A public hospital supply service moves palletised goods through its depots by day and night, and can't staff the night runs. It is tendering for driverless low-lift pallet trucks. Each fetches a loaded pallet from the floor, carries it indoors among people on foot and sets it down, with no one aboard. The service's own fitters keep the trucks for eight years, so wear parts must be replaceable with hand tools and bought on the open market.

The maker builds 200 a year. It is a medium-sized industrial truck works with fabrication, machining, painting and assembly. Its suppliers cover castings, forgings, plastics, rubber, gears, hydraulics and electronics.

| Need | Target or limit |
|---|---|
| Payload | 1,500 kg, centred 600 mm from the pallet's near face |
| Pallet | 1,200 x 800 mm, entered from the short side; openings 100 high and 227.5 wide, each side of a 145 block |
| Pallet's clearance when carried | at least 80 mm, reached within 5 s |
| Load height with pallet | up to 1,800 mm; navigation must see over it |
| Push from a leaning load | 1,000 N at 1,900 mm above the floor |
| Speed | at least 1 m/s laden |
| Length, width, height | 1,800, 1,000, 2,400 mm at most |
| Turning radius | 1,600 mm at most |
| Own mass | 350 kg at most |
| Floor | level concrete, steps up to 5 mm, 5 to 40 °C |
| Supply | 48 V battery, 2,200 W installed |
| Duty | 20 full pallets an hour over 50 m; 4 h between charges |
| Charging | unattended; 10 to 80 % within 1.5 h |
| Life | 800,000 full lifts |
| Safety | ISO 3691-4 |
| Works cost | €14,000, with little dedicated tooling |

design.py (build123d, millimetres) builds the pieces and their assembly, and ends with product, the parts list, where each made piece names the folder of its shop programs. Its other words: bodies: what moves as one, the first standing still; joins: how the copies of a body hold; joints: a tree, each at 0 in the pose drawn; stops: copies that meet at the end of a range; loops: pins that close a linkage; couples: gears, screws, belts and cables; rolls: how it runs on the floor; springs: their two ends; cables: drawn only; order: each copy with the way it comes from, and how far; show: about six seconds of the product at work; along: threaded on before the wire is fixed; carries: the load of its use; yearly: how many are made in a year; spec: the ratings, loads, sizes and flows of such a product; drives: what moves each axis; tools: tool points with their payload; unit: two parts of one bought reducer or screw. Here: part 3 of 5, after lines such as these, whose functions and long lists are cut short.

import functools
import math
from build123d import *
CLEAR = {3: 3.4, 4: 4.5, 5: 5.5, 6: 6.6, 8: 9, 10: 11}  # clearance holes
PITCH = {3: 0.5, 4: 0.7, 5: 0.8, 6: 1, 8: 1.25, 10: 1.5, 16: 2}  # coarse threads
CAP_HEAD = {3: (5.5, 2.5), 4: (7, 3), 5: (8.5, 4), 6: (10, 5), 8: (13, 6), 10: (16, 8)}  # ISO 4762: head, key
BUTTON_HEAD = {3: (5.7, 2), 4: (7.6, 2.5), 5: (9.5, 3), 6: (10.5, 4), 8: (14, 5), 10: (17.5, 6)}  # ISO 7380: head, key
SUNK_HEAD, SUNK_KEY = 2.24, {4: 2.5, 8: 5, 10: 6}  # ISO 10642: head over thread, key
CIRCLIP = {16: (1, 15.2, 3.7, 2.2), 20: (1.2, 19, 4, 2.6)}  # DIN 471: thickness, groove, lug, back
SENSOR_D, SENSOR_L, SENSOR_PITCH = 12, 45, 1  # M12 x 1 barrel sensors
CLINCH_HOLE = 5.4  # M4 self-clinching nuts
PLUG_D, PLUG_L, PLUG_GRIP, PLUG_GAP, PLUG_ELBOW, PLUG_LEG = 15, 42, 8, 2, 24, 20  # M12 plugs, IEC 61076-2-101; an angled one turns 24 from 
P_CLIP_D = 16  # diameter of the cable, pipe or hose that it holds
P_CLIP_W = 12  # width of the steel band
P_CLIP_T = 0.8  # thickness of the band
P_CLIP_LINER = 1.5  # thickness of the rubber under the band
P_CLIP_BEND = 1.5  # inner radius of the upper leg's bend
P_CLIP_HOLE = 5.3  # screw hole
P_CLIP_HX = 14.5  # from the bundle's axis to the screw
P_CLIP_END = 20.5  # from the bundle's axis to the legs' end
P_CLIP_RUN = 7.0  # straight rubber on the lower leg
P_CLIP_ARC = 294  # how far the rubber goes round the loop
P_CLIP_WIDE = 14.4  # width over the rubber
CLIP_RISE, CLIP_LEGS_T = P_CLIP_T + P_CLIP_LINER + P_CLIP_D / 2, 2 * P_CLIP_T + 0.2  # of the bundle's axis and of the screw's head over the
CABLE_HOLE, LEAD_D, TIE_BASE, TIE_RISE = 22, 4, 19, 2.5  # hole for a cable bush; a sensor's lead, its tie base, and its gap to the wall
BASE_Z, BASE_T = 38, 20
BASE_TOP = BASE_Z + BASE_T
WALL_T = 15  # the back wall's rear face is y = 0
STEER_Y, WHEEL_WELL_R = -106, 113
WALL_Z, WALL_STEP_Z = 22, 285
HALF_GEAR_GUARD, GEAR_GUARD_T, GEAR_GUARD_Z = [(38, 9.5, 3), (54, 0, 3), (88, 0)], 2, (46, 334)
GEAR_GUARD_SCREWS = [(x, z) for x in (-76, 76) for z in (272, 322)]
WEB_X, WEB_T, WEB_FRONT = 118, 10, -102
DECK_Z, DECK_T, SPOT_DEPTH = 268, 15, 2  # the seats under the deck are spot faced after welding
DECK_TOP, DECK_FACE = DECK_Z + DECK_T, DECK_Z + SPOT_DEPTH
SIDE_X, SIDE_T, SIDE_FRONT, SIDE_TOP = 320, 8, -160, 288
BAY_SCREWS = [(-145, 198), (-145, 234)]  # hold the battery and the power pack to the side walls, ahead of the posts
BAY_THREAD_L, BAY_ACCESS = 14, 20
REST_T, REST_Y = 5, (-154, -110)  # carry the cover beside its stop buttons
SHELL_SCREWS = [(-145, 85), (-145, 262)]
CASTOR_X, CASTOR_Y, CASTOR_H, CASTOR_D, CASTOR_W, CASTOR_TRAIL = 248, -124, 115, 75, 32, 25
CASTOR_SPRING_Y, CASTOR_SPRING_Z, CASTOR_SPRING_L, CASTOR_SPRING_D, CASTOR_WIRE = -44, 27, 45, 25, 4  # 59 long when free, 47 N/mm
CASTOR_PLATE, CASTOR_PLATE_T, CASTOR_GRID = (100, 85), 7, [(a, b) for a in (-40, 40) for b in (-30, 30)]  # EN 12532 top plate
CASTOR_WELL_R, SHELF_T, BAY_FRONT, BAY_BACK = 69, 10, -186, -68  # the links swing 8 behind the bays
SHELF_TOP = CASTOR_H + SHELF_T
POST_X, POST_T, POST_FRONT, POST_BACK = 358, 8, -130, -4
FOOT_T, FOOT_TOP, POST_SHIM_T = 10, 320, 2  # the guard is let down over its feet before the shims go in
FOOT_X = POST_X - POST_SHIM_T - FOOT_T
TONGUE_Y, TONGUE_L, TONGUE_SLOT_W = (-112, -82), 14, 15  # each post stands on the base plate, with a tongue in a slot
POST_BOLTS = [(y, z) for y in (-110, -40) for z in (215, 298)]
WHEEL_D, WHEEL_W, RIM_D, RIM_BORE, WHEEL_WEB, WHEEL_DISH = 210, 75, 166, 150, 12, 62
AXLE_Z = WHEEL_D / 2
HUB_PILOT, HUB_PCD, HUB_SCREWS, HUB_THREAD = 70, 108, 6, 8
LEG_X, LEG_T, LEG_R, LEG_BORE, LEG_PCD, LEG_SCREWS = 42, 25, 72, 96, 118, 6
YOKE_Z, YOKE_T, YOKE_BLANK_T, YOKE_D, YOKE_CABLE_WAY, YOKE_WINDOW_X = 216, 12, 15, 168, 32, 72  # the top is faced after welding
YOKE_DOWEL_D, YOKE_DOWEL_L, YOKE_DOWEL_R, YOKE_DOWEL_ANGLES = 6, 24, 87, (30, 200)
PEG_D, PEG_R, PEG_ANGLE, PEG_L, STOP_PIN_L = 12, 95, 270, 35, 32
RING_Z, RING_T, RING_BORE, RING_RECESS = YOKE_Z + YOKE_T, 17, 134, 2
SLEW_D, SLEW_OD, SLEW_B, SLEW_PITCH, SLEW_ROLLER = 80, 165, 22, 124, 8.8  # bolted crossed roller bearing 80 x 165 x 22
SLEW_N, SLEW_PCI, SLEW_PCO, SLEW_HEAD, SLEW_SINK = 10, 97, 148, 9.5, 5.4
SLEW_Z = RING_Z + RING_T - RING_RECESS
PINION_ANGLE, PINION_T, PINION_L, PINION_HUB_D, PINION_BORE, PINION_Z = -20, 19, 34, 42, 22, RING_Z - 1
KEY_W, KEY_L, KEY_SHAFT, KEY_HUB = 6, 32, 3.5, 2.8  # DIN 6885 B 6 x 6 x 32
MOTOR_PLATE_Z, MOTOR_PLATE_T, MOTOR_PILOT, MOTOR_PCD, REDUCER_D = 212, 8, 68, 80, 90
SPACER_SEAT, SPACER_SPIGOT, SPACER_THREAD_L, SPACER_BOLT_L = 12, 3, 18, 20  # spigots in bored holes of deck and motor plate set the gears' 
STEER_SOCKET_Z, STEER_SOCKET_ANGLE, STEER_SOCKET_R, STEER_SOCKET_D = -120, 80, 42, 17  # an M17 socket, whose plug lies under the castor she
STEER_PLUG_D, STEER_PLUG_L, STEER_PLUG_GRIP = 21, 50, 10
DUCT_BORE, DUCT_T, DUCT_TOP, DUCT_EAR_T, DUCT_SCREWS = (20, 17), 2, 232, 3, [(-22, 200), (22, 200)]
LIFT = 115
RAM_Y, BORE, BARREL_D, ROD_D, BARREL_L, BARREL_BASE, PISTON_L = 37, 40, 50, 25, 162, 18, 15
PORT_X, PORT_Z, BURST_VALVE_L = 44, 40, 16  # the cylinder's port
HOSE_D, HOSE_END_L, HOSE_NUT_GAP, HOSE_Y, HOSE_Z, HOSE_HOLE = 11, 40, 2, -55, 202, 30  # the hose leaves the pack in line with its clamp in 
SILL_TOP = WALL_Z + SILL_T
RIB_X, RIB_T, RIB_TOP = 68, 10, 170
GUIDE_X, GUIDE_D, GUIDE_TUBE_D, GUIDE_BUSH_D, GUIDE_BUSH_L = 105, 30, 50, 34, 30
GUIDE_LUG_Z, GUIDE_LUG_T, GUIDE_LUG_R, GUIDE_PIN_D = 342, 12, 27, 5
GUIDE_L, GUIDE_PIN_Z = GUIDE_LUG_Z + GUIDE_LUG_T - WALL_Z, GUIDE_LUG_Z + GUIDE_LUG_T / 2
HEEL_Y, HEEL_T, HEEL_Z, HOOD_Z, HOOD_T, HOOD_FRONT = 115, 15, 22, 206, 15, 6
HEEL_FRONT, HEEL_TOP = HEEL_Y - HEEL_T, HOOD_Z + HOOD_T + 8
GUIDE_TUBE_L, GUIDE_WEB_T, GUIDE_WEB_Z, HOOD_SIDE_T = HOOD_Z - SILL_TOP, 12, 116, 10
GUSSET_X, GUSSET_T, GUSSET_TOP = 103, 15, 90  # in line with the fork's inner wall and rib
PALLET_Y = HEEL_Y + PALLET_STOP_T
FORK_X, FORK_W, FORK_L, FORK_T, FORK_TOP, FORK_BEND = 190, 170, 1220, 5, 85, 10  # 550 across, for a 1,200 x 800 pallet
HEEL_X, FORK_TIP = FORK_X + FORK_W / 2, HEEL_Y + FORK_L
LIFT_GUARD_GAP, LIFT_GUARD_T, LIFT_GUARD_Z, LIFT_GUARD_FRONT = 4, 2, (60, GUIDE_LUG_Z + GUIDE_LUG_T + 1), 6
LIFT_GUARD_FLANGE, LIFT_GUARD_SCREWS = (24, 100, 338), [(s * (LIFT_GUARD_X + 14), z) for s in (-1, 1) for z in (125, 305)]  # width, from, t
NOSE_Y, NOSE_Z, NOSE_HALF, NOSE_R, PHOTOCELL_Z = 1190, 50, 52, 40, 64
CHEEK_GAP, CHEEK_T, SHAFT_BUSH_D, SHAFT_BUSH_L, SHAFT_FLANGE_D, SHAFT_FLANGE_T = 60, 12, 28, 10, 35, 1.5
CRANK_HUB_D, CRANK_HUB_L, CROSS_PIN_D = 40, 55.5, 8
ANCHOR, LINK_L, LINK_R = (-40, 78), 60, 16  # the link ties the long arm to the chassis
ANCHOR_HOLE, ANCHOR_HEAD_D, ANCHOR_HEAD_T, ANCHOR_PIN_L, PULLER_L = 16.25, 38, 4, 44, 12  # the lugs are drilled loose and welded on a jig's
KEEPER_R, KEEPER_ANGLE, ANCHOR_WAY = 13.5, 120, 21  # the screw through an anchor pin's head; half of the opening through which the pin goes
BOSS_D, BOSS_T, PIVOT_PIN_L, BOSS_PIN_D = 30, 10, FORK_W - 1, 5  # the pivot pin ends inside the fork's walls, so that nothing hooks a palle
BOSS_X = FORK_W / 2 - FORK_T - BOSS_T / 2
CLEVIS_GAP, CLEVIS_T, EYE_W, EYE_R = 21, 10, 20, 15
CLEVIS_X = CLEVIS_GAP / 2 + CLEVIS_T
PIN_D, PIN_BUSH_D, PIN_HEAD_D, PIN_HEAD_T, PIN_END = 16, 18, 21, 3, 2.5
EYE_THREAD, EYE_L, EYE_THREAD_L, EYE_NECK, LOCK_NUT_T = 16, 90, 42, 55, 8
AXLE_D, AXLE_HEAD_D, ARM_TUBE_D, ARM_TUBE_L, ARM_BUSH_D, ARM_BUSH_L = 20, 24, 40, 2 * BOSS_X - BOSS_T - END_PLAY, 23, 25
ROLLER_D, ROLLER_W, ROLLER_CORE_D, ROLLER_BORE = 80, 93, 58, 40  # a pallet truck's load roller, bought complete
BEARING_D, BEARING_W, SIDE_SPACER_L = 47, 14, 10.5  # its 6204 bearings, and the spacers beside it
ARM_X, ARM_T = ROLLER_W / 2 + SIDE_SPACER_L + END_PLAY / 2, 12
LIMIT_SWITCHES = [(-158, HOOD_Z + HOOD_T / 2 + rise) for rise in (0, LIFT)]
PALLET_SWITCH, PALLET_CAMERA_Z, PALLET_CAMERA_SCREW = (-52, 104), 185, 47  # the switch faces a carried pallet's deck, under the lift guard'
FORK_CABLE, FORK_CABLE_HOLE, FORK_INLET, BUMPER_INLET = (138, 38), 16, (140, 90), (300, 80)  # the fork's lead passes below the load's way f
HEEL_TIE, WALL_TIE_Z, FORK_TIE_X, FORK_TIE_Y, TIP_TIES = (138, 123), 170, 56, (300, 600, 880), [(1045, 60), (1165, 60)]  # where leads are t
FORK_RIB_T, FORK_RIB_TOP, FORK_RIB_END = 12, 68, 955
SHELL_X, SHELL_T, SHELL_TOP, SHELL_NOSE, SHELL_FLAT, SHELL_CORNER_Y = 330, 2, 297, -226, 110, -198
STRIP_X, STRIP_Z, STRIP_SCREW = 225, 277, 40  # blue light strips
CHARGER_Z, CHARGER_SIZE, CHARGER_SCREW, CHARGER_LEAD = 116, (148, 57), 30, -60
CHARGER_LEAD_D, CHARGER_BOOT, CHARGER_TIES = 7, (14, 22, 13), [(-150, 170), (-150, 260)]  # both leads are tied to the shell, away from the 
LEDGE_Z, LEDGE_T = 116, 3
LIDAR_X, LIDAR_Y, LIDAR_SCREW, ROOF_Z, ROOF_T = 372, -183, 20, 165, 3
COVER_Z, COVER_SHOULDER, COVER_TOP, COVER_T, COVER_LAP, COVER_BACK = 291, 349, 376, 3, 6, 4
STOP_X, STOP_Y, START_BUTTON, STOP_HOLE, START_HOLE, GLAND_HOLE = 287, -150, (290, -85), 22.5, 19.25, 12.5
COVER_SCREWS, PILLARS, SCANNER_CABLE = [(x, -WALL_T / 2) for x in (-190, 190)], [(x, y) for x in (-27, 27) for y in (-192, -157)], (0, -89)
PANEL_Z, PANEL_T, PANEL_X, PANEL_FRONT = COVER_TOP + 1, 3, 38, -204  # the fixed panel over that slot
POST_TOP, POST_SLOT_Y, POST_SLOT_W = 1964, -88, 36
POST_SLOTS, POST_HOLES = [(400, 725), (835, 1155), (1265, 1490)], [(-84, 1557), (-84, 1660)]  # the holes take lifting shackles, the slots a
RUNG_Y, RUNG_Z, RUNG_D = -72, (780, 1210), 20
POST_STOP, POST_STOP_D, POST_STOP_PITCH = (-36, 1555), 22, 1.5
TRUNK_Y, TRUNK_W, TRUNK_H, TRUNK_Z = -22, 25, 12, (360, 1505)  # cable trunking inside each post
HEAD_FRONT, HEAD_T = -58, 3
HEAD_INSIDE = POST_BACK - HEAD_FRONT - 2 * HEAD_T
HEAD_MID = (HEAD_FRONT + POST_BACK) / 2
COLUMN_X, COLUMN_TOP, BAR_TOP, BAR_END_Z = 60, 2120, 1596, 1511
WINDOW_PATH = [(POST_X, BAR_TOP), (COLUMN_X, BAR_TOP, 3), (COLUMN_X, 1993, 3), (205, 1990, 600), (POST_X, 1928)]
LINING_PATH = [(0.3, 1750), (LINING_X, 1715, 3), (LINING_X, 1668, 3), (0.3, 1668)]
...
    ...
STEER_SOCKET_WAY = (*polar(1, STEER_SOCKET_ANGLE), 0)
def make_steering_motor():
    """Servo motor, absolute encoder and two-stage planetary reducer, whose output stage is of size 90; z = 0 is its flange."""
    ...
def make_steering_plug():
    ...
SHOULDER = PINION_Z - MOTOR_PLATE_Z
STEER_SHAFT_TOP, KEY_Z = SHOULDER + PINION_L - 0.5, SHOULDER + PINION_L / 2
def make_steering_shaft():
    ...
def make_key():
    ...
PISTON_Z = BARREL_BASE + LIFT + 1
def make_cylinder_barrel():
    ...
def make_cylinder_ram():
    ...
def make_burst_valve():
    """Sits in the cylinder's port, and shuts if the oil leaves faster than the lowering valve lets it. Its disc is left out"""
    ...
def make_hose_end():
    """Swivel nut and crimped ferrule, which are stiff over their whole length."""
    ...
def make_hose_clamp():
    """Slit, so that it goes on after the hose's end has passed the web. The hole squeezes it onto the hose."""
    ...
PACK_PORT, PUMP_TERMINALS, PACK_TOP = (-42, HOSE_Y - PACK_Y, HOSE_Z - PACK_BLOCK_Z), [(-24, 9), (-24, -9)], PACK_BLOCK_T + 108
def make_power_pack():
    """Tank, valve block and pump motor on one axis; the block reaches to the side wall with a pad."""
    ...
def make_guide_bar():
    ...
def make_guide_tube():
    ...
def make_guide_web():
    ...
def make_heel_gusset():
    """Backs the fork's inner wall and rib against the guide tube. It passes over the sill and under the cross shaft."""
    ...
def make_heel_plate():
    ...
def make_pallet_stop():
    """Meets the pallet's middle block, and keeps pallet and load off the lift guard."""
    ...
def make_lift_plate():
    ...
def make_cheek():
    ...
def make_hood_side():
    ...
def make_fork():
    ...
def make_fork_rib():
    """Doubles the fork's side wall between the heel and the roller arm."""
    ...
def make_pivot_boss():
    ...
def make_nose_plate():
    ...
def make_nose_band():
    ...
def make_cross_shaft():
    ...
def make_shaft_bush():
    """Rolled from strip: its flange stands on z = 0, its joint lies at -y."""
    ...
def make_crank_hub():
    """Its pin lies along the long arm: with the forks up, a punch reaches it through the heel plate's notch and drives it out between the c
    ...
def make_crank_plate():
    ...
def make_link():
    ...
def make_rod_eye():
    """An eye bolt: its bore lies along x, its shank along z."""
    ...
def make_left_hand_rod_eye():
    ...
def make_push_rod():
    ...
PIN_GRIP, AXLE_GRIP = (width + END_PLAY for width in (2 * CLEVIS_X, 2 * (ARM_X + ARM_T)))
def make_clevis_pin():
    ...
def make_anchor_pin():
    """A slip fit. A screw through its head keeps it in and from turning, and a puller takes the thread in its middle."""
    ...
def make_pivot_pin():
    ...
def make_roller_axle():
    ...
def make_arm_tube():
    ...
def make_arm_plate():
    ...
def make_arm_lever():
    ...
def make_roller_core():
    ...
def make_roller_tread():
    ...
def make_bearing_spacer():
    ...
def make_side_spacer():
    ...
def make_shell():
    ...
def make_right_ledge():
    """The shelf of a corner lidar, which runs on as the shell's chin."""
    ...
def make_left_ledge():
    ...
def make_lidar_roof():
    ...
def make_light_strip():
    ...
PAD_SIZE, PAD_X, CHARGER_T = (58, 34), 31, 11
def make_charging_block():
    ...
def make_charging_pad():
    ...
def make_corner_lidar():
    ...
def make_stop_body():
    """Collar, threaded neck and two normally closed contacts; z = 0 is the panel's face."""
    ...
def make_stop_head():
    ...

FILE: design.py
# ---------------------------------------------------------------- guard and head
def make_post():
    (front, back), tip, lead_in = TONGUE_Y, BASE_TOP - TONGUE_L, 5
    tongue = [(front, BASE_TOP), (front, tip + lead_in), (front + lead_in, tip), (back - lead_in, tip), (back, tip + lead_in), (back, BASE_TOP)]
    with BuildPart() as post:
        with BuildSketch(Plane.YZ):
            Outline((POST_FRONT, BASE_TOP), *tongue, *ANCHOR_ARCH, (POST_BACK, BASE_TOP), (POST_BACK, POST_TOP), (HEAD_FRONT - 4, POST_TOP, 3), (-72, 1850, 150), (POST_FRONT, 1750, 100))
            for z0, z1 in POST_SLOTS:
                with Locations((POST_SLOT_Y, (z0 + z1) / 2)):
                    SlotOverall(z1 - z0, POST_SLOT_W, rotation=90, mode=Mode.SUBTRACT)
            holes(22, *POST_HOLES)
            holes(CLEAR[10], *POST_BOLTS)
        extrude(amount=POST_T)
    return post.part

def make_button_post():
    with BuildPart() as post:
        add(make_post())
        bore((0, *POST_STOP), X, POST_STOP_D, POST_T)
    return post.part


def make_rung():
    with BuildPart() as rung:
        with BuildSketch():
            Circle(RUNG_D / 2)
        extrude(amount=2 * POST_X)
    return rung.part


def head_plate():
    """Crossbar, column and arch in one outline."""
    side, lining, bar = sheet_face(WINDOW_PATH, HEAD_T), sheet_face(LINING_PATH, HEAD_T), sheet_face(BAR_PATH, HEAD_T)
    with BuildPart() as plate:
        with BuildSketch(Plane.XZ):
            Outline((-POST_X, BAR_END_Z), *bar, (POST_X, BAR_END_Z), *side, *sheet_face(ARCH_PATH, HEAD_T), *mirrored(side))
            Outline((0, lining[0][1]), *lining[1:-1], *mirrored(lining[1:-1]), mode=Mode.SUBTRACT)
        extrude(amount=HEAD_T)
    return plate.part


def make_head_back():
    with BuildPart() as plate:
        add(head_plate())
        with BuildSketch(Plane.XZ):
            with Locations(*[(0, z) for z in HATCH_Z]):
                RectangleRounded(*HATCH_OPENING, 8)
            with Locations(BUTTON_HATCH):
                RectangleRounded(*BUTTON_OPENING, 8)
            with Locations(*HATCH_SCREWS):
                Circle(1.5)
        extrude(amount=HEAD_T, mode=Mode.SUBTRACT)
    return plate.part


def make_hatch(size=HATCH_SIZE, screw=HATCH_SCREW):
    with BuildPart() as hatch:
        with BuildSketch():
            RectangleRounded(*size, 6)
            holes(CLEAR[3], *[(s * screw, 0) for s in SIDES])
        extrude(amount=HATCH_T)
    return hatch.part


def make_button_hatch():
    return make_hatch(BUTTON_HATCH_SIZE, BUTTON_HATCH_SCREW)


LINE_LAMP_SCREWS = [(s * LINE_LAMP_SCREW, LINE_LAMP_Z) for s in SIDES]


def make_head_front():
    with BuildPart() as plate:
        add(head_plate())
        with BuildSketch(Plane.XZ):
            with Locations(*LINE_LAMP_SCREWS):
                Circle(CLINCH_HOLE / 2)
            with Locations(*BAR_SCREWS):
                Circle(2)
            with Locations((0, LINE_LAMP_INLET_Z)):
                Circle(CABLE_HOLE / 2)
            with Locations((0, BEAK_CAMERA_Z - 5)):
                SlotOverall(70, 44)
        extrude(amount=HEAD_T, mode=Mode.SUBTRACT)
    return plate.part


def head_strip(path):
    with BuildPart() as strip:
        with BuildSketch(Plane.XZ):
            band(path, HEAD_T)
        extrude(amount=HEAD_INSIDE / 2, both=True)
    return strip.part


def make_arch_strip():
    return head_strip(ARCH_PATH)


def make_bar_strip():
    return head_strip(BAR_PATH)


def make_lining():
    return head_strip(LINING_PATH)


def make_window_strip():
    return head_strip(WINDOW_STRIP_PATH)


def make_camera_strip():
    with BuildPart() as strip:
        add(make_window_strip())
        for d, (y, z) in ((CLINCH_HOLE, BRACKET_SCREWS[0]), (CABLE_HOLE, CAMERA_WAY), (CLINCH_HOLE, BRACKET_SCREWS[1])):
            bore((COLUMN_X, y - HEAD_MID, z), NX, d, HEAD_T)
    return strip.part


def make_beak():
    with BuildPart() as beak:
        with BuildSketch(Plane.YZ):
            band(BEAK_STRIP_PATH, HEAD_T)
        extrude(amount=COLUMN_X - HEAD_T, both=True)
        for a, b in TOWER_GRID:
            bore((a, TOWER_Y + b, BEAK_TOP), NZ, CLINCH_HOLE, HEAD_T)
        bore((0, TOWER_Y, BEAK_TOP), NZ, TOWER_WAY, HEAD_T)
        with BuildSketch(Plane.XZ.offset(-BEAK_Y)):
            with Locations((0, BEAK_CAMERA_Z)):
                RectangleRounded(70, 20, 3)
                with GridLocations(2 * BEAK_CAMERA_SCREW, 1, 2, 1):
                    Circle(1.5)
        extrude(amount=-HEAD_T, mode=Mode.SUBTRACT)
    return beak.part


def make_beak_cheek():
    with BuildPart() as cheek:
        with BuildSketch(Plane.YZ):
            Outline(*sheet_face(BEAK_PATH, HEAD_T)[2:], (HEAD_FRONT, 2086), (BEAK_Y, BEAK_TOP, 4))
        extrude(amount=HEAD_T)
    return cheek.part


def tower_block(height, cable_way):
    with BuildPart() as block:
        with BuildSketch():
            RectangleRounded(TOWER_W, TOWER_W, TOWER_R)
            holes(CLEAR[4], *TOWER_GRID)
            holes(cable_way, (0, 0))
        extrude(amount=height)
    return block.part


def make_lidar_riser():
    return tower_block(RISER_T, TOWER_WAY)


def make_status_lamp():
    return tower_block(RING_LAMP_H, LAMP_BORE)


def make_navigation_lidar():
    with BuildPart() as lidar:
        add(tower_block(NAV_FLANGE, LAMP_BORE))
        add(turned((0, 0), (76, 0), (76, NAV_BASE, 3), (0, NAV_BASE)))
        peg((0, 0, 0), NZ, SENSOR_D, PLUG_GAP + PLUG_GRIP)  # M12 socket
    return lidar.part


def make_lidar_window():
    return turned((0, 0), (58, 0), (62, NAV_WINDOW), (0, NAV_WINDOW))


def make_lidar_cap():
    return turned((0, 0), (72, 0), (72, 6, 3), (0, 6))


def make_beak_camera():
    with BuildPart() as camera:
        with BuildSketch():
            RectangleRounded(96, 28, 5)
        extrude(amount=6)
        with BuildSketch():
            RectangleRounded(69, 19, 3)
        extrude(amount=-24)
        with Locations(*[(s * BEAK_CAMERA_SCREW, 0, 6) for s in SIDES]):
            CounterBoreHole(CLEAR[3] / 2, 3, 3)
        for x in (-24, 0, 24):  # lenses
            bore((x, 0, 6), NZ, 9, 1)
    return camera.part


def make_lamp_bracket():
    """Two screws draw its ears against the lamp, and so keep the lamp's aim."""
    half = LAMP_BRACKET_H / 2
    with BuildPart() as bracket:
        with BuildSketch(Plane.XY.offset(-half)):
            band(LAMP_BRACKET_PATH, BRACKET_T)
        extrude(amount=LAMP_BRACKET_H)
        with BuildSketch(Plane.YZ):
            Outline((LAMP_EAR_Y + 1, -half - 1, 14), (0, -half - 1), (0, half + 1), (LAMP_EAR_Y + 1, half + 1, 14))
            holes(CLEAR[6], (LINE_LAMP_Y, 0))
        extrude(amount=LAMP_EAR_X + 1, both=True, mode=Mode.INTERSECT)
        for x, _ in LINE_LAMP_SCREWS:
            bore((x, HEAD_FRONT, 0), NY, CLEAR[4], BRACKET_T)
    return bracket.part


def make_line_lamp():
    """Drawn about its pivot; it shines along z."""
    width, height, depth = LINE_LAMP_SIZE
    with BuildPart() as lamp:
        with BuildSketch():
            RectangleRounded(width, height, 12)
        extrude(amount=depth / 2, both=True)
        for s in SIDES:
            bore((s * width / 2, 0, 0), (-s, 0, 0), 6, LINE_LAMP_THREAD_L)
    return lamp.part


def make_line_lens():
    with BuildPart() as lens:
        with BuildSketch():
            RectangleRounded(112, 38, 10)
        extrude(amount=LINE_LENS_T)
        fillet(lens.faces().sort_by(Axis.Z)[-1].outer_wire().edges(), 3)
    return lens.part


def make_side_camera():
    """It stands on end, and looks forward and down through the narrow face at -x."""
    with BuildPart() as camera:
        with BuildSketch():
            RectangleRounded(SIDE_CAMERA_W, 114, 14)
        extrude(amount=SIDE_CAMERA_H)
        fillet(camera.faces().sort_by(Axis.Z)[-1].edges(), 4)
        for s in SIDES:
            bore((0, s * SIDE_CAMERA_SCREW, 0), Z, 4, 9)
        peg((SIDE_CAMERA_W / 2, 0, SIDE_CAMERA_H / 2), X, SENSOR_D, PLUG_GAP + PLUG_GRIP)  # M12 socket
    return camera.part


def make_side_camera_glass():
    with BuildPart() as glass:
        with BuildSketch():
            RectangleRounded(20, 80, 6)
        extrude(amount=1.5)
    return glass.part


def make_side_camera_lid():
    with BuildPart() as lid:
        with BuildSketch():
            RectangleRounded(40, 92, 10)
        extrude(amount=1.5)
    return lid.part


def make_camera_bracket():
    with BuildPart() as bracket:
        with BuildSketch(Plane.YZ):
            Outline((-11, 1700, 6), (-11, 1785, 6), (-85, 1800, 8), (-122, 1792, 10), (-122, 1755, 10), (-98, 1745, 6), (-86, 1688, 8))
            holes(CLEAR[4], *BRACKET_SCREWS, *SIDE_CAMERA_SCREWS)
            holes(CABLE_HOLE + 6, CAMERA_WAY)  # clears the bush's flange
        extrude(amount=BRACKET_T)
    return bracket.part


def make_trunking():
    with BuildPart() as trunk:
        with BuildSketch():
            Rectangle(TRUNK_H, TRUNK_W)
            Rectangle(TRUNK_H - 2, TRUNK_W - 2, mode=Mode.SUBTRACT)
        extrude(amount=TRUNK_Z[1] - TRUNK_Z[0])
    return trunk.part


# ---------------------------------------------------------------- electrics
BATTERY_SOCKETS = [(40, -42, 11), (76, 42, 11), (76, 20, 9), (80, -24, 11), (66, -24, 11), (76, 0, 7), (62, 20, 9)]  # plus, minus, fused control plus, charging plus and minus, CAN, control minus
BATTERY_AT = (BATTERY[0] / 2 - SIDE_X, (BAY_FRONT + BAY_BACK) / 2, SHELF_TOP)


def make_battery():
    with BuildPart() as battery:
        with BuildSketch():
            RectangleRounded(*BATTERY[:2], 10)
        extrude(amount=BATTERY[2])
        fillet(battery.faces().sort_by(Axis.Z)[-1].edges(), 3)
        for a, b, d in BATTERY_SOCKETS:
            peg((a, b, BATTERY[2]), Z, d, SOCKET_H)
        with BuildSketch(Plane.XZ):  # carrying handle
            band([(55, BATTERY[2]), (55, BATTERY[2] + 32, 8), (-55, BATTERY[2] + 32, 8), (-55, BATTERY[2])], 5)
        extrude(amount=10, both=True)
        for y, z in BAY_SCREWS:
            bore((-BATTERY[0] / 2, y - BATTERY_AT[1], z - SHELF_TOP), X, 8, BAY_THREAD_L)
    return battery.part


TRAY_FIXINGS = [p for unit in TRAY_UNITS.values() for p in fixings(unit)]


def make_tray():
    with BuildPart() as tray:
        with BuildSketch():
            Outline((-122, -205, 6), (116, -205, 6), (126, -215, 6), (146, -215, 6), (196, -201, 6), (196, -69, 4), (177, -69, 4), (177, -18, 6), (-122, -18, 6))
            holes(TRAY_HOLE, STEER_AXIS)
            holes(16, *PILLARS)
            holes(12, *[polar(SLEW_PCO / 2, a, STEER_AXIS) for a in DRIVER_WAYS])
            holes(CLEAR[4], *TRAY_MOUNTS, *TRAY_FIXINGS)
        extrude(amount=TRAY_T)
    return tray.part


def make_board():
    with BuildPart() as board:
        with BuildSketch():
            RectangleRounded(*BOARD_SIZE, 2)
            holes(3.2, *BOARD_HOLES)
        extrude(amount=BOARD_T)
    return board.part


def make_tray_unit(name):
    _, size, fixing, sockets = TRAY_UNITS[name]
    with BuildPart() as unit:
        Box(*size, align=ON_BASE)
        fillet(unit.edges().filter_by(Axis.Z), 3)
        for side in PLUG_ROWS.get(name, ()):
            with Locations((side * size[0] / 2, 0, STEP_H)):
                Box(2 * STEP_W, size[1], size[2], align=ON_BASE, mode=Mode.SUBTRACT)
        if name == "Safety controller":
            chamfer(unit.edges().group_by(Axis.Z)[-1].sort_by(Axis.Y)[0], CONTROLLER_BEVEL)
        for a, b, plug in plugs_of(name):
            with Locations((a, b, STEP_H)):
                Box(*plug, align=ON_BASE)
        for a, b, d, *way in sockets:
            peg((a, b, size[2]), Z, d, (PLUG_RISE + 0.5) * d if way else SOCKET_H)
            if way:
                peg((a, b, size[2] + PLUG_RISE * d), (*polar(1, *way), 0), 0.8 * d, PLUG_NOSE)
        for s in SIDES:
            bore((s * fixing[0], s * fixing[1], 0), Z, 4, 8)
    return unit.part


def make_wall_unit(name):
    """Its z axis points forward from the back wall, which cools it; the sockets face the middle of the truck."""
    (x, _), size, fixing, sockets = WALL_UNITS[name]
    inward = -math.copysign(1, x)
    with BuildPart() as unit:
        Box(*size, align=ON_BASE)
        with Locations((0, 0, size[2])):  # ribs of the lid
            with GridLocations(10, 1, 7, 1):
                Box(5, size[1] - 16, 6, mode=Mode.SUBTRACT)
        for b, off, d in sockets:
            peg((inward * size[0] / 2, b, off), (inward, 0, 0), d, SOCKET_H)
        for s in SIDES:
            bore((s * fixing[0], s * fixing[1], 0), Z, 5, 12)
    return unit.part


def make_barrel_sensor():
    """Its sensing face is at z = 0, its lead leaves at -z."""
    return turned((0, -SENSOR_L), (10, -SENSOR_L), (10, 8 - SENSOR_L), (SENSOR_D, 8 - SENSOR_L), (SENSOR_D, -0.6), (SENSOR_D - 1.2, 0), (0, 0))


def make_pallet_camera():
    with BuildPart() as camera:
        with BuildSketch():
            RectangleRounded(110, 26, 6)
        extrude(amount=-25)
        for s in SIDES:
            bore((s * PALLET_CAMERA_SCREW, 0, 0), NZ, 4, 9)
        for x in (-24, 0, 24):  # lenses
            bore((x, 0, 0), NZ, 9, 1)
    return camera.part


# ---------------------------------------------------------------- standard parts
def screw(d, length, head, key):
    """A screw from its head's half section; the origin is the face that bears, the shank points to -z."""
    tip, top = min(0.12 * d, 0.6), head[-1][1]
    with BuildPart() as piece:
        add(turned((0, -length), (d - 2 * tip, -length), (d, tip - length), *head, (0, top)))
        with BuildSketch(Plane.XY.offset(top)):
            RegularPolygon(key / 2, 6, major_radius=False)
        extrude(amount=-0.45 * d, mode=Mode.SUBTRACT)
    return piece.part


def make_cap_screw(d, length):
    head, key = CAP_HEAD[d]
    return screw(d, length, [(d, 0), (head, 0), (head, 0.9 * d), (0.9 * head, d)], key)


def make_button_screw(d, length):
    head, key = BUTTON_HEAD[d]
    return screw(d, length, [(d, 0), (head, 0), (head, 0.08 * d), (0.9 * head, 0.25 * d), (0.72 * head, 0.43 * d), (1.25 * key, 0.55 * d)], key)


def make_sunk_screw(d, length):
    head = SUNK_HEAD * d
    return screw(d, length, [(d, (d - head) / 2), (head, 0)], SUNK_KEY[d])


def make_flange_bolt(length):  # DIN 6921 M8
    d, flats, height, flange, rim = 8, 13, 8.1, 18, 1.2
    with BuildPart() as bolt:
        with BuildSketch():
            RegularPolygon(flats / 2, 6, major_radius=False)
        extrude(amount=height)
        Cone(0.475 * flats + 1.732 * height, 0.475 * flats, height, align=ON_BASE, mode=Mode.INTERSECT)
        add(turned((0, -length), (d - 1.4 * PITCH[d], -length), (d, PITCH[d] - length), (d, 0), (flange, 0), (flange, rim), (flats, rim + 1.1), (0, rim + 1.1)))
    return bolt.part


def make_nut(d, flats, height):
    with BuildPart() as nut:
        with BuildSketch():
            RegularPolygon(flats / 2, 6, major_radius=False)
        extrude(amount=height)
        add(turned((d, 0), (flats, 0), (1.2 * flats, 0.06 * flats), (1.2 * flats, height - 0.06 * flats), (flats, height), (d, height)), mode=Mode.INTERSECT)
    return nut.part


def make_insert_nut():  # ISO 10511 M4
    with BuildPart() as nut:
        add(make_nut(4, 7, 3.2))
        add(turned((4, 3.2), (6.6, 3.2), (6.6, 5, 0.5), (4, 5)))
    return nut.part


def make_clinch_nut():
    return turned((4, -0.9), (CLINCH_HOLE, -0.9), (CLINCH_HOLE, 0), (7.9, 0), (7.9, 2), (4, 2))


def make_cable_bush(wall, hole=CABLE_HOLE):
    """Its flange lies on z = 0, and it lines a hole down to z = -wall."""
    return turned((hole - 2, -wall, 0.4), (hole - 0.6, -wall), (hole, 1 - wall), (hole, 0), (hole + 4, 0), (hole + 4, 1.5), (hole - 2, 1.5, 1))


def make_p_clip_band():
    r, b = P_CLIP_D / 2 + P_CLIP_LINER + P_CLIP_T / 2, P_CLIP_BEND + P_CLIP_T / 2  # to the middle of the band: the loop, the upper leg's bend
    zl, zu = r + P_CLIP_T / 2, 1.5 * P_CLIP_T + 0.2
    fall = math.asin((zl - zu - b) / (r + b))
    xb = (r + b) * math.cos(fall)
    deg = math.degrees(fall)
    with BuildPart() as band:
        with BuildLine(Plane.XZ) as path:
            Line((P_CLIP_END, P_CLIP_T / 2), (0, P_CLIP_T / 2))
            CenterArc((0, zl), r, -90, -270 - deg)
            CenterArc((xb, zu + b), b, 180 - deg, 90 + deg)
            Line((xb, zu), (P_CLIP_END, zu))
        with BuildSketch(Plane(origin=(P_CLIP_END, 0, P_CLIP_T / 2), x_dir=(0, 1, 0), z_dir=(-1, 0, 0))):
            Rectangle(P_CLIP_W, P_CLIP_T)
        sweep(path=path.line)
        with Locations((P_CLIP_HX, 0)):
            Cylinder(P_CLIP_HOLE / 2, 10, mode=Mode.SUBTRACT)
        fillet(band.edges().filter_by(Axis.Z).group_by(Axis.X)[-1], 0.4 * P_CLIP_W)  # the legs' rounded ends
    return band.part


def make_p_clip_liner():
    r = P_CLIP_D / 2 + P_CLIP_LINER  # the band's inside
    zl = r + P_CLIP_T
    with BuildPart() as liner:
        with BuildSketch(Plane.YZ) as channel:  # a channel that grips the band's edges
            with Locations((0, (P_CLIP_T + P_CLIP_LINER - 0.8) / 2)):
                Rectangle(P_CLIP_WIDE, P_CLIP_T + P_CLIP_LINER + 0.8)
            with Locations((0, P_CLIP_T / 2)):
                Rectangle(P_CLIP_W + 0.1, P_CLIP_T + 0.1, mode=Mode.SUBTRACT)
            with Locations((0, -0.5)):
                Rectangle(P_CLIP_W - 4, 1.2, mode=Mode.SUBTRACT)
        extrude(amount=P_CLIP_RUN)
        revolve(channel.sketch, axis=Axis((0, 0, zl), (0, 1, 0)), revolution_arc=P_CLIP_ARC)
        split(bisect_by=Plane.XY)  # the screw presses the lips flat on the face below
    return liner.part


def straight_plug(d, length, thread, grip):
    """A round plug; z = 0 is the mouth of its coupling nut."""
    return turned((thread, 0), (d, 0), (d, 0.7 * length), (0.6 * d, length), (0, length), (0, grip), (thread, grip))


def make_lidar_plug():
    return straight_plug(PLUG_D, PLUG_L, SENSOR_D, PLUG_GRIP)


def make_camera_plug():  # its lead leaves along x
    elbow = PLUG_ELBOW - PLUG_GAP
    with BuildPart() as plug:
        peg((0, 0, 0), Z, PLUG_D, elbow + PLUG_D / 2)
        peg((0, 0, elbow), X, PLUG_D - 4, PLUG_LEG)
        bore((0, 0, 0), Z, SENSOR_D, PLUG_GRIP)
    return plug.part


def make_cable_tie(leads, d=LEAD_D):
    """A base on z = 0, and a tie round leads that run along y and lie side by side."""
    with BuildPart() as tie:
        Box(TIE_BASE, TIE_BASE, TIE_RISE - 0.1, align=ON_BASE)
        with BuildSketch(Plane.XZ):
            with Locations((0, TIE_RISE + d / 2)):
                RectangleRounded(leads * d + 2.2, d + 2.2, d / 2 + 0.5)
                RectangleRounded(leads * d + 0.2, d + 0.2, d / 2 - 0.5, mode=Mode.SUBTRACT)
        extrude(amount=1.8, both=True)
    return tie.part


def make_dowel(d, length):
    return turned((0, 0), (0.8 * d, 0), (d, 0.1 * d), (d, length - 0.1 * d), (0.8 * d, length), (0, length))


def make_ring(outside, inside, height):
    return turned((inside, 0), (outside, 0), (outside, height), (inside, height))


def make_standoff(d, flats, length, stud, deep):
    """A hexagon standoff with a stud below z = 0, or without one tapped at both ends."""
    with BuildPart() as standoff:
        with BuildSketch():
            RegularPolygon(flats / 2, 6, major_radius=False)
        extrude(amount=length)
        bore((0, 0, length), NZ, d, deep)
        if stud:
            peg((0, 0, 0), NZ, d, stud)
        else:
            bore((0, 0, 0), Z, d, deep)
    return standoff.part


def make_rubber_mount():
    return turned((0, -10), (4, -10), (4, 0), (15, 0), (15, MOUNT_H), (4, MOUNT_H), (4, MOUNT_H + 10), (0, MOUNT_H + 10))


def make_circlip(size):
    t, groove, lug, back = CIRCLIP[size]
    inner, gap = groove / 2, 0.19 * size
    with BuildPart() as ring:
        with BuildSketch():
            with Locations((0, 0.2 * back)):
                Circle(inner + 0.8 * back)
            with Locations((0, -0.6 * inner)):
                Rectangle(gap + 2 * lug, inner + lug, align=(Align.CENTER, Align.MAX))
            Circle(inner + lug, mode=Mode.INTERSECT)
            holes(groove, (0, 0))
            Rectangle(gap, inner + 2 * lug, align=(Align.CENTER, Align.MAX), mode=Mode.SUBTRACT)
            holes(lug / 2, *[polar(inner + lug / 2, -90 + s * 21) for s in SIDES])
        extrude(amount=t)
    return ring.part


def make_wrapped_bush(inside, outside, length):
    return turned((inside + 0.4, 0), (outside - 0.5, 0), (outside, 0.7), (outside, length - 0.7), (outside - 0.5, length), (inside + 0.4, length), (inside, length - 0.2), (inside, 0.2))


def make_spring_pin(d, length):
    """Heavy duty: its wall is a fifth of its diameter."""
    with BuildPart() as pin:
        add(turned((0.6 * d, -length / 2), (0.8 * d, -length / 2), (d, d / 4 - length / 2), (d, length / 2 - d / 4), (0.8 * d, length / 2), (0.6 * d, length / 2)))
        Box(d / 8, d, length, align=(Align.CENTER, Align.MAX, Align.CENTER), mode=Mode.SUBTRACT)
    return pin.part


def make_bearing_inner_ring():
    return make_ring(28.6, AXLE_D, BEARING_W)


def make_bearing_outer_ring():
    return turned((28.8, 0), (BEARING_D - 0.6, 0), (BEARING_D, 0.3), (BEARING_D, BEARING_W - 0.3), (BEARING_D - 0.6, BEARING_W), (28.8, BEARING_W))


# ---------------------------------------------------------------- the truck
RIGHTWARD, LEFTWARD, FORWARD, REARWARD, DOWNWARD = Rot(0, 90, 0), Rot(0, -90, 0), Rot(90, 0, 0), Rot(-90, 0, 0), Rot(180, 0, 0)  # where a piece's z axis points
OUTWARD = {-1: LEFTWARD, 1: RIGHTWARD}


def pair(inner, thickness):
    """The places of two plates on either side of a middle plane."""
    return [Pos(-inner - thickness, 0, 0), Pos(inner, 0, 0)]


def both_ways(distance):
    """Two places on the x axis that face away from each other."""
    return [Pos(s * distance, 0, 0) * OUTWARD[s] for s in SIDES]


RAISED = Pos(0, 0, LIFT)
FORKS = [Pos(s * FORK_X, 0, 0) for s in SIDES]
CASTORS = [Pos(s * CASTOR_X, CASTOR_Y, 0) for s in SIDES]
GUIDES = [Pos(s * GUIDE_X, RAM_Y, 0) for s in SIDES]
STEER, AXLE = Pos(*STEER_AXIS, 0), Pos(*STEER_AXIS, AXLE_Z) * Plane.YZ.location
STEER_MOTOR = Pos(*PINION_AT, MOTOR_PLATE_Z)
STEER_PLUG = STEER_MOTOR * facing((*polar(STEER_SOCKET_R - STEER_PLUG_GRIP, STEER_SOCKET_ANGLE), STEER_SOCKET_Z), STEER_SOCKET_WAY)
LOOM_CLIPS = [STEER * Plane((LEG_X + LEG_T, *YOKE_CLIP_SCREW), Y, X).location, Plane((WALL_CLIP_SCREW[0], -WALL_T, WALL_CLIP_SCREW[1]), Z, NY).location]
PACK, BURST_VALVE = Pos(PACK_X, PACK_Y, PACK_BLOCK_Z), Pos(PORT_X, RAM_Y, SILL_TOP + PORT_Z)
HOSE_ENDS = [place * Pos(0, 0, HOSE_NUT_GAP) for place in (PACK * Pos(*PACK_PORT) * LEFTWARD, BURST_VALVE * Pos(0, 0, BURST_VALVE_L))]
STEER_SHAFT = STEER_MOTOR * Rot(0, 0, PINION_PHASE)
CRANKS = [fork * Pos(0, *SHAFT_UP) * Rot(CRANK_TURN, 0, 0) for fork in FORKS]
RODS = [fork * Pos(0, *HEEL_PIN) * Rot(ROD_TURN - 90, 0, 0) for fork in FORKS]
ARMS = [fork * Pos(0, *PIVOT_UP) * Rot(ARM_TURN, 0, 0) for fork in FORKS]
AXLES = [fork * Pos(0, *ROLLER_AXLE) for fork in FORKS]
ROLLERS = [axle * Pos(-ROLLER_W / 2, 0, 0) * RIGHTWARD for axle in AXLES]
BEARINGS = [roller * Pos(0, 0, z) for roller in ROLLERS for z in (0, ROLLER_W - BEARING_W)]
CLEVISES = [Pos(s * FORK_X, *pin) * OUTWARD[-s] for pin in (ANCHOR, ROCKER_PIN, HEEL_PIN, TIP_PIN) for s in SIDES]  # the pins' heads lie outboard
ANCHOR_PINS = [Plane((s * (FORK_X + CLEVIS_X), *ANCHOR), (0, *polar(1, KEEPER_ANGLE)), (-s, 0, 0)).location for s in SIDES]
PIVOTS = [fork * Pos(0, *PIVOT_UP) for fork in FORKS]
AXLE_PINS = [axle * Pos(s * (ARM_X + ARM_T), 0, 0) * OUTWARD[-s] for axle, s in zip(AXLES, SIDES)]
CHARGER = Pos(0, SHELL_NOSE, CHARGER_Z) * FORWARD
STOPS = [Pos(s * STOP_X, STOP_Y, COVER_SHOULDER) for s in SIDES] + [Pos(POST_X + POST_T, *POST_STOP) * RIGHTWARD]
HEAD, TOWER = Pos(0, HEAD_MID, 0), Pos(0, TOWER_Y, 0)
BEAK_CAMERA, LINE_LAMP = Pos(0, BEAK_Y, BEAK_CAMERA_Z) * FORWARD, Pos(0, LINE_LAMP_Y, LINE_LAMP_Z) * Rot(LINE_LAMP_TILT, 0, 0) * FORWARD
TILTED_CAMERA = Pos(COLUMN_X + BRACKET_T, *SIDE_CAMERA) * Plane.YZ.location * Rot(0, 0, SIDE_CAMERA_TILT)
CAMERA_PLUG = TILTED_CAMERA * Pos(SIDE_CAMERA_W / 2 + PLUG_GAP, 0, SIDE_CAMERA_H / 2) * RIGHTWARD
LIDAR_PLUG, BOARD = TOWER * Pos(0, 0, NAV_Z - PLUG_GAP) * DOWNWARD, Pos(BOARD_AT[0], -WALL_T - BOARD_STANDOFF, BOARD_AT[1]) * FORWARD
LIMITS = [Pos(x, HOOD_FRONT - 2, z) * REARWARD for x, z in LIMIT_SWITCHES]
PHOTOCELLS = [fork * RAISED * Pos(0, FORK_TIP, PHOTOCELL_Z) * REARWARD for fork in FORKS]
HEEL_SWITCH = RAISED * Pos(PALLET_SWITCH[0], HEEL_Y, PALLET_SWITCH[1]) * REARWARD
ON_TRAY = {name: Pos(*unit[0], TRAY_TOP) for name, unit in TRAY_UNITS.items()}
ON_WALL = {name: Pos(unit[0][0], -WALL_T, unit[0][1]) * FORWARD for name, unit in WALL_UNITS.items()}
SENSOR_NUT_T, PANEL_NUT_T, PILLAR_L = 6, 3, PANEL_Z - DECK_TOP
HATCHES = [Pos(x, POST_BACK, z) * REARWARD for x, z in (*[(0, z) for z in HATCH_Z], BUTTON_HATCH)]

SPACER_ENDS = [Pos(a, b, DECK_TOP) for a, b in SPACERS] + [Pos(a, b, MOTOR_PLATE_Z) * DOWNWARD for a, b in SPACERS]
SHELL_TIES = [facet_place(x, z) * Pos(0, 0, -SHELL_T) * DOWNWARD for x, z in CHARGER_TIES]
CLINCH_NUTS = ([TOWER * Pos(a, b, BEAK_TOP - HEAD_T) * DOWNWARD for a, b in TOWER_GRID] + [Pos(x, HEAD_FRONT + HEAD_T, z) * REARWARD for x, z in LINE_LAMP_SCREWS]
               + [Pos(COLUMN_X - HEAD_T, y, z) * LEFTWARD for y, z in BRACKET_SCREWS])
LOOP_TIES = [[Pos(s * FORK_INLET[0], 0, WALL_TIE_Z) * REARWARD, RAISED * Pos(s * HEEL_TIE[0], HEEL_FRONT, HEEL_TIE[1]) * FORWARD] for s in SIDES]  # at both ends of the slack
FORK_TIES = [RAISED * fork * place for fork, s in zip(FORKS, SIDES) for place in
             [Pos(-s * FORK_TIE_X, y, FORK_TOP - FORK_T) * DOWNWARD for y in FORK_TIE_Y] + [Pos(-s * (FORK_W / 2 - FORK_T), y, z) * OUTWARD[s] for y, z in TIP_TIES]]

if __name__ == "__main__":
    web, foot, lug, rib, guide_lug, post_shim = make_web(), make_post_foot(), make_link_lug(), make_sill_rib(), make_guide_lug(), make_post_shim()
    castor_plate, castor_fork, castor_arm, castor_spring, castor_wheel = make_castor_plate(), make_castor_fork(), make_castor_arm(), make_castor_spring(), make_castor_wheel()
    guide_bar, anchor_pin, boss, left_hand_eye, flange_bolt = make_guide_bar(), make_anchor_pin(), make_pivot_boss(), make_left_hand_rod_eye(), make_flange_bolt(SPACER_BOLT_L)
    guide_tube, guide_web, cheek, hood_side = make_guide_tube(), make_guide_web(), make_cheek(), make_hood_side()
    fork, fork_rib, nose_plate, nose_band, sensor, spacer = make_fork(), make_fork_rib(), make_nose_plate(), make_nose_band(), make_barrel_sensor(), make_motor_spacer()
    shaft_bush, crank_hub, crank_plate, link, eye, rod = make_shaft_bush(), make_crank_hub(), make_crank_plate(), make_link(), make_rod_eye(), make_push_rod()
    arm_tube, arm_plate, arm_lever, pivot_pin, axle, clevis_pin = make_arm_tube(), make_arm_plate(), make_arm_lever(), make_pivot_pin(), make_roller_axle(), make_clevis_pin()
    core, tread, bearing_spacer, inner_ring, outer_ring = make_roller_core(), make_roller_tread(), make_bearing_spacer(), make_bearing_inner_ring(), make_bearing_outer_ring()
    guide_bush, pin_bush, arm_bush = make_wrapped_bush(GUIDE_D, GUIDE_BUSH_D, GUIDE_BUSH_L), make_wrapped_bush(PIN_D, PIN_BUSH_D, EYE_W), make_wrapped_bush(AXLE_D, ARM_BUSH_D, ARM_BUSH_L)
    pin_clip, axle_clip, side_spacer = make_circlip(PIN_D), make_circlip(AXLE_D), make_side_spacer()
    lock_nut, sensor_nut, stop_nut = make_nut(EYE_THREAD, 24, LOCK_NUT_T), make_nut(SENSOR_D, 18, SENSOR_NUT_T), make_nut(POST_STOP_D, 27, PANEL_NUT_T)
    roof, strip, pad, lidar, stop_body, stop_head = make_lidar_roof(), make_light_strip(), make_charging_pad(), make_corner_lidar(), make_stop_body(), make_stop_head()
    rung, lining, beak_cheek, trunking, mount = make_rung(), make_lining(), make_beak_cheek(), make_trunking(), make_rubber_mount()
    pillar, board_post = make_standoff(6, 10, PILLAR_L, 10, 14), make_standoff(3, 5.5, BOARD_STANDOFF, 6, 6)
    rest, hatch, clinch_nut, insert_nut = make_cover_rest(), make_hatch(), make_clinch_nut(), make_insert_nut()
    gusset, hose_end, clip_band, clip_liner = make_heel_gusset(), make_hose_end(), make_p_clip_band(), make_p_clip_liner()
    cable_bush, tie, dowel = (functools.cache(maker) for maker in (make_cable_bush, make_cable_tie, make_dowel))
    cap, button, sunk = (functools.cache(maker) for maker in (make_cap_screw, make_button_screw, make_sunk_screw))
    assembly = Compound(children=[
        Pos(0, 0, BASE_Z) * make_base_plate(),  # Base plate-1
        Pos(0, 0, 0) * make_back_wall(),  # Back wall-1
        *[place * web for place in pair(WEB_X, WEB_T)],  # Web
        Pos(0, 0, DECK_Z) * make_deck(),  # Deck-1
        Pos(-SIDE_X, 0, 0) * make_left_side_wall(),  # Left side wall-1
        Pos(SIDE_X, 0, 0) * make_right_side_wall(),  # Right side wall-1
        Pos(0, 0, CASTOR_H) * make_left_castor_shelf(),  # Left castor shelf-1
        Pos(0, 0, CASTOR_H) * make_right_castor_shelf(),  # Right castor shelf-1
        *[place * foot for place in pair(FOOT_X, FOOT_T)],  # Post foot
        *[side * place * lug for side in FORKS for place in pair(CLEVIS_GAP / 2, CLEVIS_T)],  # Link lug
        Pos(0, 0, WALL_Z) * make_sill(),  # Sill-1
        *[place * rib for place in pair(RIB_X, RIB_T)],  # Sill rib
        *[Pos(s * GUIDE_X, 0, GUIDE_LUG_Z) * guide_lug for s in SIDES],  # Guide lug
        *[place * rest for place in pair(SIDE_X, REST_T)],  # Cover rest
        Pos(0, 0, 0) * make_gear_guard(),  # Gear guard-1
        *[Pos(x, GEAR_GUARD_T, z) * REARWARD * button(4, 10) for x, z in GEAR_GUARD_SCREWS],  # Gear guard screw
        Pos(0, 0, 0) * make_lift_guard(),  # Lift guard-1
        Pos(0, 0, LIFT_GUARD_Z[1]) * make_lift_guard_lid(),  # Lift guard lid-1
        *[Pos(x, LIFT_GUARD_T, z) * REARWARD * button(5, 12) for x, z in LIFT_GUARD_SCREWS],  # Lift guard screw
        Pos(0, 0, 0) * make_bumper_edge(),  # Bumper edge-1
        *[place * Pos(0, 0, CASTOR_H) * castor_plate for place in CASTORS],  # Castor plate
        *[place * castor_fork for place in CASTORS],  # Castor fork
        *[place * castor_arm for place in CASTORS],  # Castor arm
        *[place * Pos(0, CASTOR_SPRING_Y, CASTOR_SPRING_Z) * castor_spring for place in CASTORS],  # Castor spring
        *[place * Pos(0, *CASTOR_AXLE) * RIGHTWARD * castor_wheel for place in CASTORS],  # Castor wheel
        *[place * Pos(a, b, CASTOR_H - CASTOR_PLATE_T) * DOWNWARD * button(8, 16) for place in CASTORS for a, b in CASTOR_GRID],  # Castor screw

        AXLE * make_traction_motor(),  # Traction motor-1
        AXLE * make_traction_rotor(),  # Traction rotor-1
        AXLE * make_traction_brake(),  # Traction brake-1
        AXLE * make_traction_encoder(),  # Traction encoder-1
        AXLE * make_reducer_case(),  # Reducer case-1
        AXLE * make_reducer_output(),  # Reducer output-1
        AXLE * make_wheel_hub(),  # Wheel hub-1
        AXLE * make_tyre(),  # Tyre-1
        *[AXLE * Pos(a, b, -WHEEL_DISH) * DOWNWARD * cap(HUB_THREAD, 20) for a, b in HUB_HOLES],  # Hub screw
        *[AXLE * Pos(a, b, LEG_X + LEG_T) * cap(8, 35) for a, b in LEG_HOLES],  # Leg screw
        Pos(LEG_X, STEER_Y, AXLE_Z) * make_yoke_leg(),  # Yoke leg-1
        STEER * Pos(0, 0, YOKE_Z) * make_yoke_top(),  # Yoke top-1
        STEER * make_loom_duct(),  # Loom duct-1
        *[STEER * Pos(LEG_X + LEG_T + DUCT_EAR_T, y, z) * RIGHTWARD * button(4, 10) for y, z in DUCT_SCREWS],  # Duct screw
        *[place * Pos(-P_CLIP_HX, 0, 0) * clip_band for place in LOOM_CLIPS],  # Loom clip
        *[place * Pos(-P_CLIP_HX, 0, 0) * clip_liner for place in LOOM_CLIPS],  # Loom clip liner
        *[place * Pos(0, 0, CLIP_LEGS_T) * cap(5, 10) for place in LOOM_CLIPS],  # Clip screw
        STEER * Pos(0, 0, RING_Z) * make_ring_gear(),  # Ring gear-1
        STEER * Pos(0, 0, SLEW_Z) * make_slewing_outer_ring(),  # Slewing outer ring-1
        STEER * Pos(0, 0, SLEW_Z) * make_slewing_inner_ring(),  # Slewing inner ring-1
        STEER * Pos(0, 0, SLEW_Z + SLEW_B) * make_bearing_seat(),  # Bearing seat-1
        *[STEER * Pos(a, b, SLEW_Z + SLEW_B - SLEW_SINK) * cap(5, 40) for a, b in YOKE_SCREWS],  # Ring screw
        *[STEER * Pos(a, b, SLEW_Z + SLEW_B - SLEW_SINK) * cap(5, 30) for a, b in GEAR_SCREWS],  # Gear screw
        *[STEER * Pos(a, b, YOKE_Z) * dowel(YOKE_DOWEL_D, YOKE_DOWEL_L) for a, b in YOKE_DOWELS],  # Yoke dowel
        STEER * Pos(*PEG, RING_Z) * dowel(PEG_D, PEG_L),  # Steering peg-1
        *[Pos(x, y, DECK_TOP - STOP_PIN_L) * dowel(PEG_D, STOP_PIN_L) for x, y in STOP_PINS],  # Stop pin
        *[STEER * Pos(a, b, DECK_TOP) * cap(5, 30) for a, b in SLEW_SCREWS],  # Slewing screw
        STEER_MOTOR * make_motor_plate(),  # Motor plate-1
        STEER_MOTOR * make_steering_motor(),  # Steering motor-1
        STEER_PLUG * make_steering_plug(),  # Steering plug-1
        *[STEER_MOTOR * Pos(a, b, MOTOR_PLATE_T) * cap(6, 20) for a, b in MOTOR_SCREWS],  # Steering motor screw
        *[STEER_MOTOR * Pos(a, b, MOTOR_PLATE_T) * spacer for a, b in SPACER_RING],  # Motor spacer
        *[place * flange_bolt for place in SPACER_ENDS],  # Spacer screw
        STEER_SHAFT * make_steering_shaft(),  # Steering shaft-1
        STEER_SHAFT * Pos(PINION_BORE / 2 - KEY_SHAFT, 0, KEY_Z) * RIGHTWARD * make_key(),  # Key-1
        STEER_SHAFT * Pos(0, 0, SHOULDER) * make_pinion(),  # Pinion-1
        STEER_SHAFT * Pos(0, 0, SHOULDER + PINION_L) * make_ring(30, 8.4, 1.5),  # Pinion washer-1
        STEER_SHAFT * Pos(0, 0, SHOULDER + PINION_L + 1.5) * button(8, 20),  # Pinion screw-1

        Pos(0, RAM_Y, SILL_TOP) * make_cylinder_barrel(),  # Cylinder barrel-1
        Pos(0, RAM_Y, SILL_TOP + PISTON_Z) * make_cylinder_ram(),  # Cylinder ram-1
        Pos(0, RAM_Y, WALL_Z) * DOWNWARD * sunk(10, 30),  # Barrel screw-1
        RAISED * Pos(0, RAM_Y, HOOD_Z + HOOD_T) * button(10, 30),  # Ram screw-1
        BURST_VALVE * make_burst_valve(),  # Burst valve-1
        PACK * make_power_pack(),  # Power pack-1
        *[place * hose_end for place in HOSE_ENDS],  # Hose end
        Pos(WEB_X + WEB_T, HOSE_Y, HOSE_Z) * RIGHTWARD * make_hose_clamp(),  # Hose clamp-1
        *[Pos(0, y, z) * place * sunk(8, 20) for place in both_ways(SIDE_X + SIDE_T) for y, z in BAY_SCREWS],  # Bay screw
        *[place * Pos(0, 0, WALL_Z) * guide_bar for place in GUIDES],  # Guide bar
        *[place * Pos(0, 0, GUIDE_PIN_Z) * RIGHTWARD * make_spring_pin(GUIDE_PIN_D, 50) for place in GUIDES],  # Guide pin
        RAISED * Pos(0, HEEL_Y, 0) * make_heel_plate(),  # Heel plate-1
        RAISED * Pos(0, 0, HOOD_Z) * make_lift_plate(),  # Lift plate-1
        *[RAISED * place * Pos(0, 0, SILL_TOP) * guide_tube for place in GUIDES],  # Guide tube
        *[RAISED * place * Pos(0, 0, z) * guide_bush for z in (SILL_TOP, HOOD_Z - GUIDE_BUSH_L) for place in GUIDES],  # Guide bush
        *[RAISED * place * guide_web for place in pair(GUIDE_X - GUIDE_WEB_T / 2, GUIDE_WEB_T)],  # Guide web
        *[RAISED * place * gusset for place in pair(GUSSET_X, GUSSET_T)],  # Heel gusset
        RAISED * Pos(0, PALLET_Y, 0) * make_pallet_stop(),  # Pallet stop-1
        *[RAISED * side * place * cheek for side in FORKS for place in pair(CHEEK_GAP / 2, CHEEK_T)],  # Cheek
        *[RAISED * place * hood_side for place in pair(HEEL_X - HOOD_SIDE_T, HOOD_SIDE_T)],  # Hood side
        *[RAISED * side * fork for side in FORKS],  # Fork
        *[RAISED * side * place * fork_rib for side in FORKS for place in pair(FORK_W / 2 - FORK_T - FORK_RIB_T, FORK_RIB_T)],  # Fork rib
        *[pivot * place * boss for pivot in PIVOTS for place in both_ways(BOSS_X)],  # Pivot boss
        *[RAISED * side * Pos(0, 0, FORK_TOP - FORK_T) * nose_plate for side in FORKS],  # Nose plate
        *[RAISED * side * nose_band for side in FORKS],  # Nose band

        Pos(0, *SHAFT_UP) * Rot(CRANK_TURN, 0, 0) * RIGHTWARD * make_cross_shaft(),  # Cross shaft-1
        *[crank * Pos(s * CHEEK_GAP / 2, 0, 0) * OUTWARD[-s] * shaft_bush for crank in CRANKS for s in SIDES],  # Shaft bush
        *[crank * Pos(-CRANK_HUB_L / 2, 0, 0) * RIGHTWARD * crank_hub for crank in CRANKS],  # Crank hub
        *[crank * place * crank_plate for crank in CRANKS for place in pair(CLEVIS_GAP / 2, CLEVIS_T)],  # Crank plate
        *[crank * REARWARD * make_spring_pin(CROSS_PIN_D, CRANK_HUB_D) for crank in CRANKS],  # Crank pin
        *[side * Pos(-EYE_W / 2, *ANCHOR) * Rot(heading(ANCHOR, ROCKER_PIN), 0, 0) * link for side in FORKS],  # Link
        *[place * Pos(0, 0, ROD_START) * rod for place in RODS],  # Push rod
        *[place * eye for place in RODS],  # Rod eye
        *[place * Pos(0, 0, ROD_SPAN) * DOWNWARD * left_hand_eye for place in RODS],  # Left-hand rod eye
        *[place * Pos(0, 0, ROD_START - LOCK_NUT_T) * lock_nut for place in RODS],  # Lock nut
        *[place * Pos(0, 0, ROD_START + PUSH_ROD_L) * lock_nut for place in RODS],  # Left-hand lock nut
        *[place * Pos(0, 0, -EYE_W / 2) * pin_bush for place in CLEVISES],  # Pin bush
        *[place * anchor_pin for place in ANCHOR_PINS],  # Anchor pin
        *[place * Pos(KEEPER_R, 0, -ANCHOR_HEAD_T) * DOWNWARD * cap(5, 12) for place in ANCHOR_PINS],  # Keeper screw
        *[place * Pos(0, 0, -CLEVIS_X) * clevis_pin for place in CLEVISES[2:]],  # Clevis pin
        *[place * Pos(0, 0, PIN_GRIP - CLEVIS_X + 0.05) * pin_clip for place in CLEVISES[2:]],  # Pin clip
        *[arm * Pos(-ARM_TUBE_L / 2, 0, 0) * RIGHTWARD * arm_tube for arm in ARMS],  # Arm tube
        *[arm * place * arm_plate for arm in ARMS for place in pair(ARM_X, ARM_T)],  # Arm plate
        *[arm * place * arm_lever for arm in ARMS for place in pair(CLEVIS_GAP / 2, CLEVIS_T)],  # Arm lever
        *[arm * place * arm_bush for arm in ARMS for place in both_ways(ARM_TUBE_L / 2 - ARM_BUSH_L)],  # Arm bush
        *[pivot * OUTWARD[s] * pivot_pin for pivot, s in zip(PIVOTS, SIDES)],  # Pivot pin
        *[pivot * Pos(s * BOSS_X, 0, 0) * make_spring_pin(BOSS_PIN_D, BOSS_D) for pivot, s in zip(PIVOTS, SIDES)],  # Boss pin
        *[place * axle for place in AXLE_PINS],  # Roller axle
        *[place * Pos(0, 0, AXLE_GRIP + 0.05) * axle_clip for place in AXLE_PINS],  # Axle clip
        *[place * Pos(x, 0, 0) * RIGHTWARD * side_spacer for place in AXLES for x in (-ROLLER_W / 2 - SIDE_SPACER_L, ROLLER_W / 2)],  # Side spacer
        *[place * core for place in ROLLERS],  # Roller core
        *[place * tread for place in ROLLERS],  # Roller tread
        *[place * Pos(0, 0, BEARING_W) * bearing_spacer for place in ROLLERS],  # Bearing spacer
        *[place * inner_ring for place in BEARINGS],  # Bearing inner ring
        *[place * outer_ring for place in BEARINGS],  # Bearing outer ring

        Pos(0, 0, 0) * make_shell(),  # Shell-1
        Pos(0, 0, 0) * make_left_ledge(),  # Left ledge-1
        Pos(0, 0, 0) * make_right_ledge(),  # Right ledge-1
        *[place * roof for place in (Pos(0, 0, ROOF_Z + ROOF_T) * Rot(0, 180, 0), Pos(0, 0, ROOF_Z))],  # Lidar roof
        *[Pos(0, y, z) * place * button(6, 8) for place in both_ways(SHELL_X) for y, z in SHELL_SCREWS],  # Shell screw
        *[Pos(s * LIDAR_X, LIDAR_Y, LEDGE_Z) * lidar for s in SIDES],  # Corner lidar
        *[Pos(s * x, y, LEDGE_Z - LEDGE_T) * DOWNWARD * button(4, 10) for s in SIDES for x, y in LIDAR_SCREWS],  # Lidar screw
        *[strip_place(s) * strip for s in SIDES],  # Light strip
        *[strip_place(s) * Pos(k * STRIP_SCREW, 0, -SHELL_T) * DOWNWARD * button(4, 8) for s in SIDES for k in SIDES],  # Strip screw
        CHARGER * make_charging_block(),  # Charging block-1
        *[CHARGER * Pos(s * PAD_X, 0, CHARGER_T - 3) * pad for s in SIDES],  # Charging pad
        *[CHARGER * Pos(s * CHARGER_SCREW, 0, -SHELL_T) * DOWNWARD * button(4, 8) for s in SIDES],  # Charger screw
        *[place * tie(2, CHARGER_LEAD_D) for place in SHELL_TIES],  # Shell tie
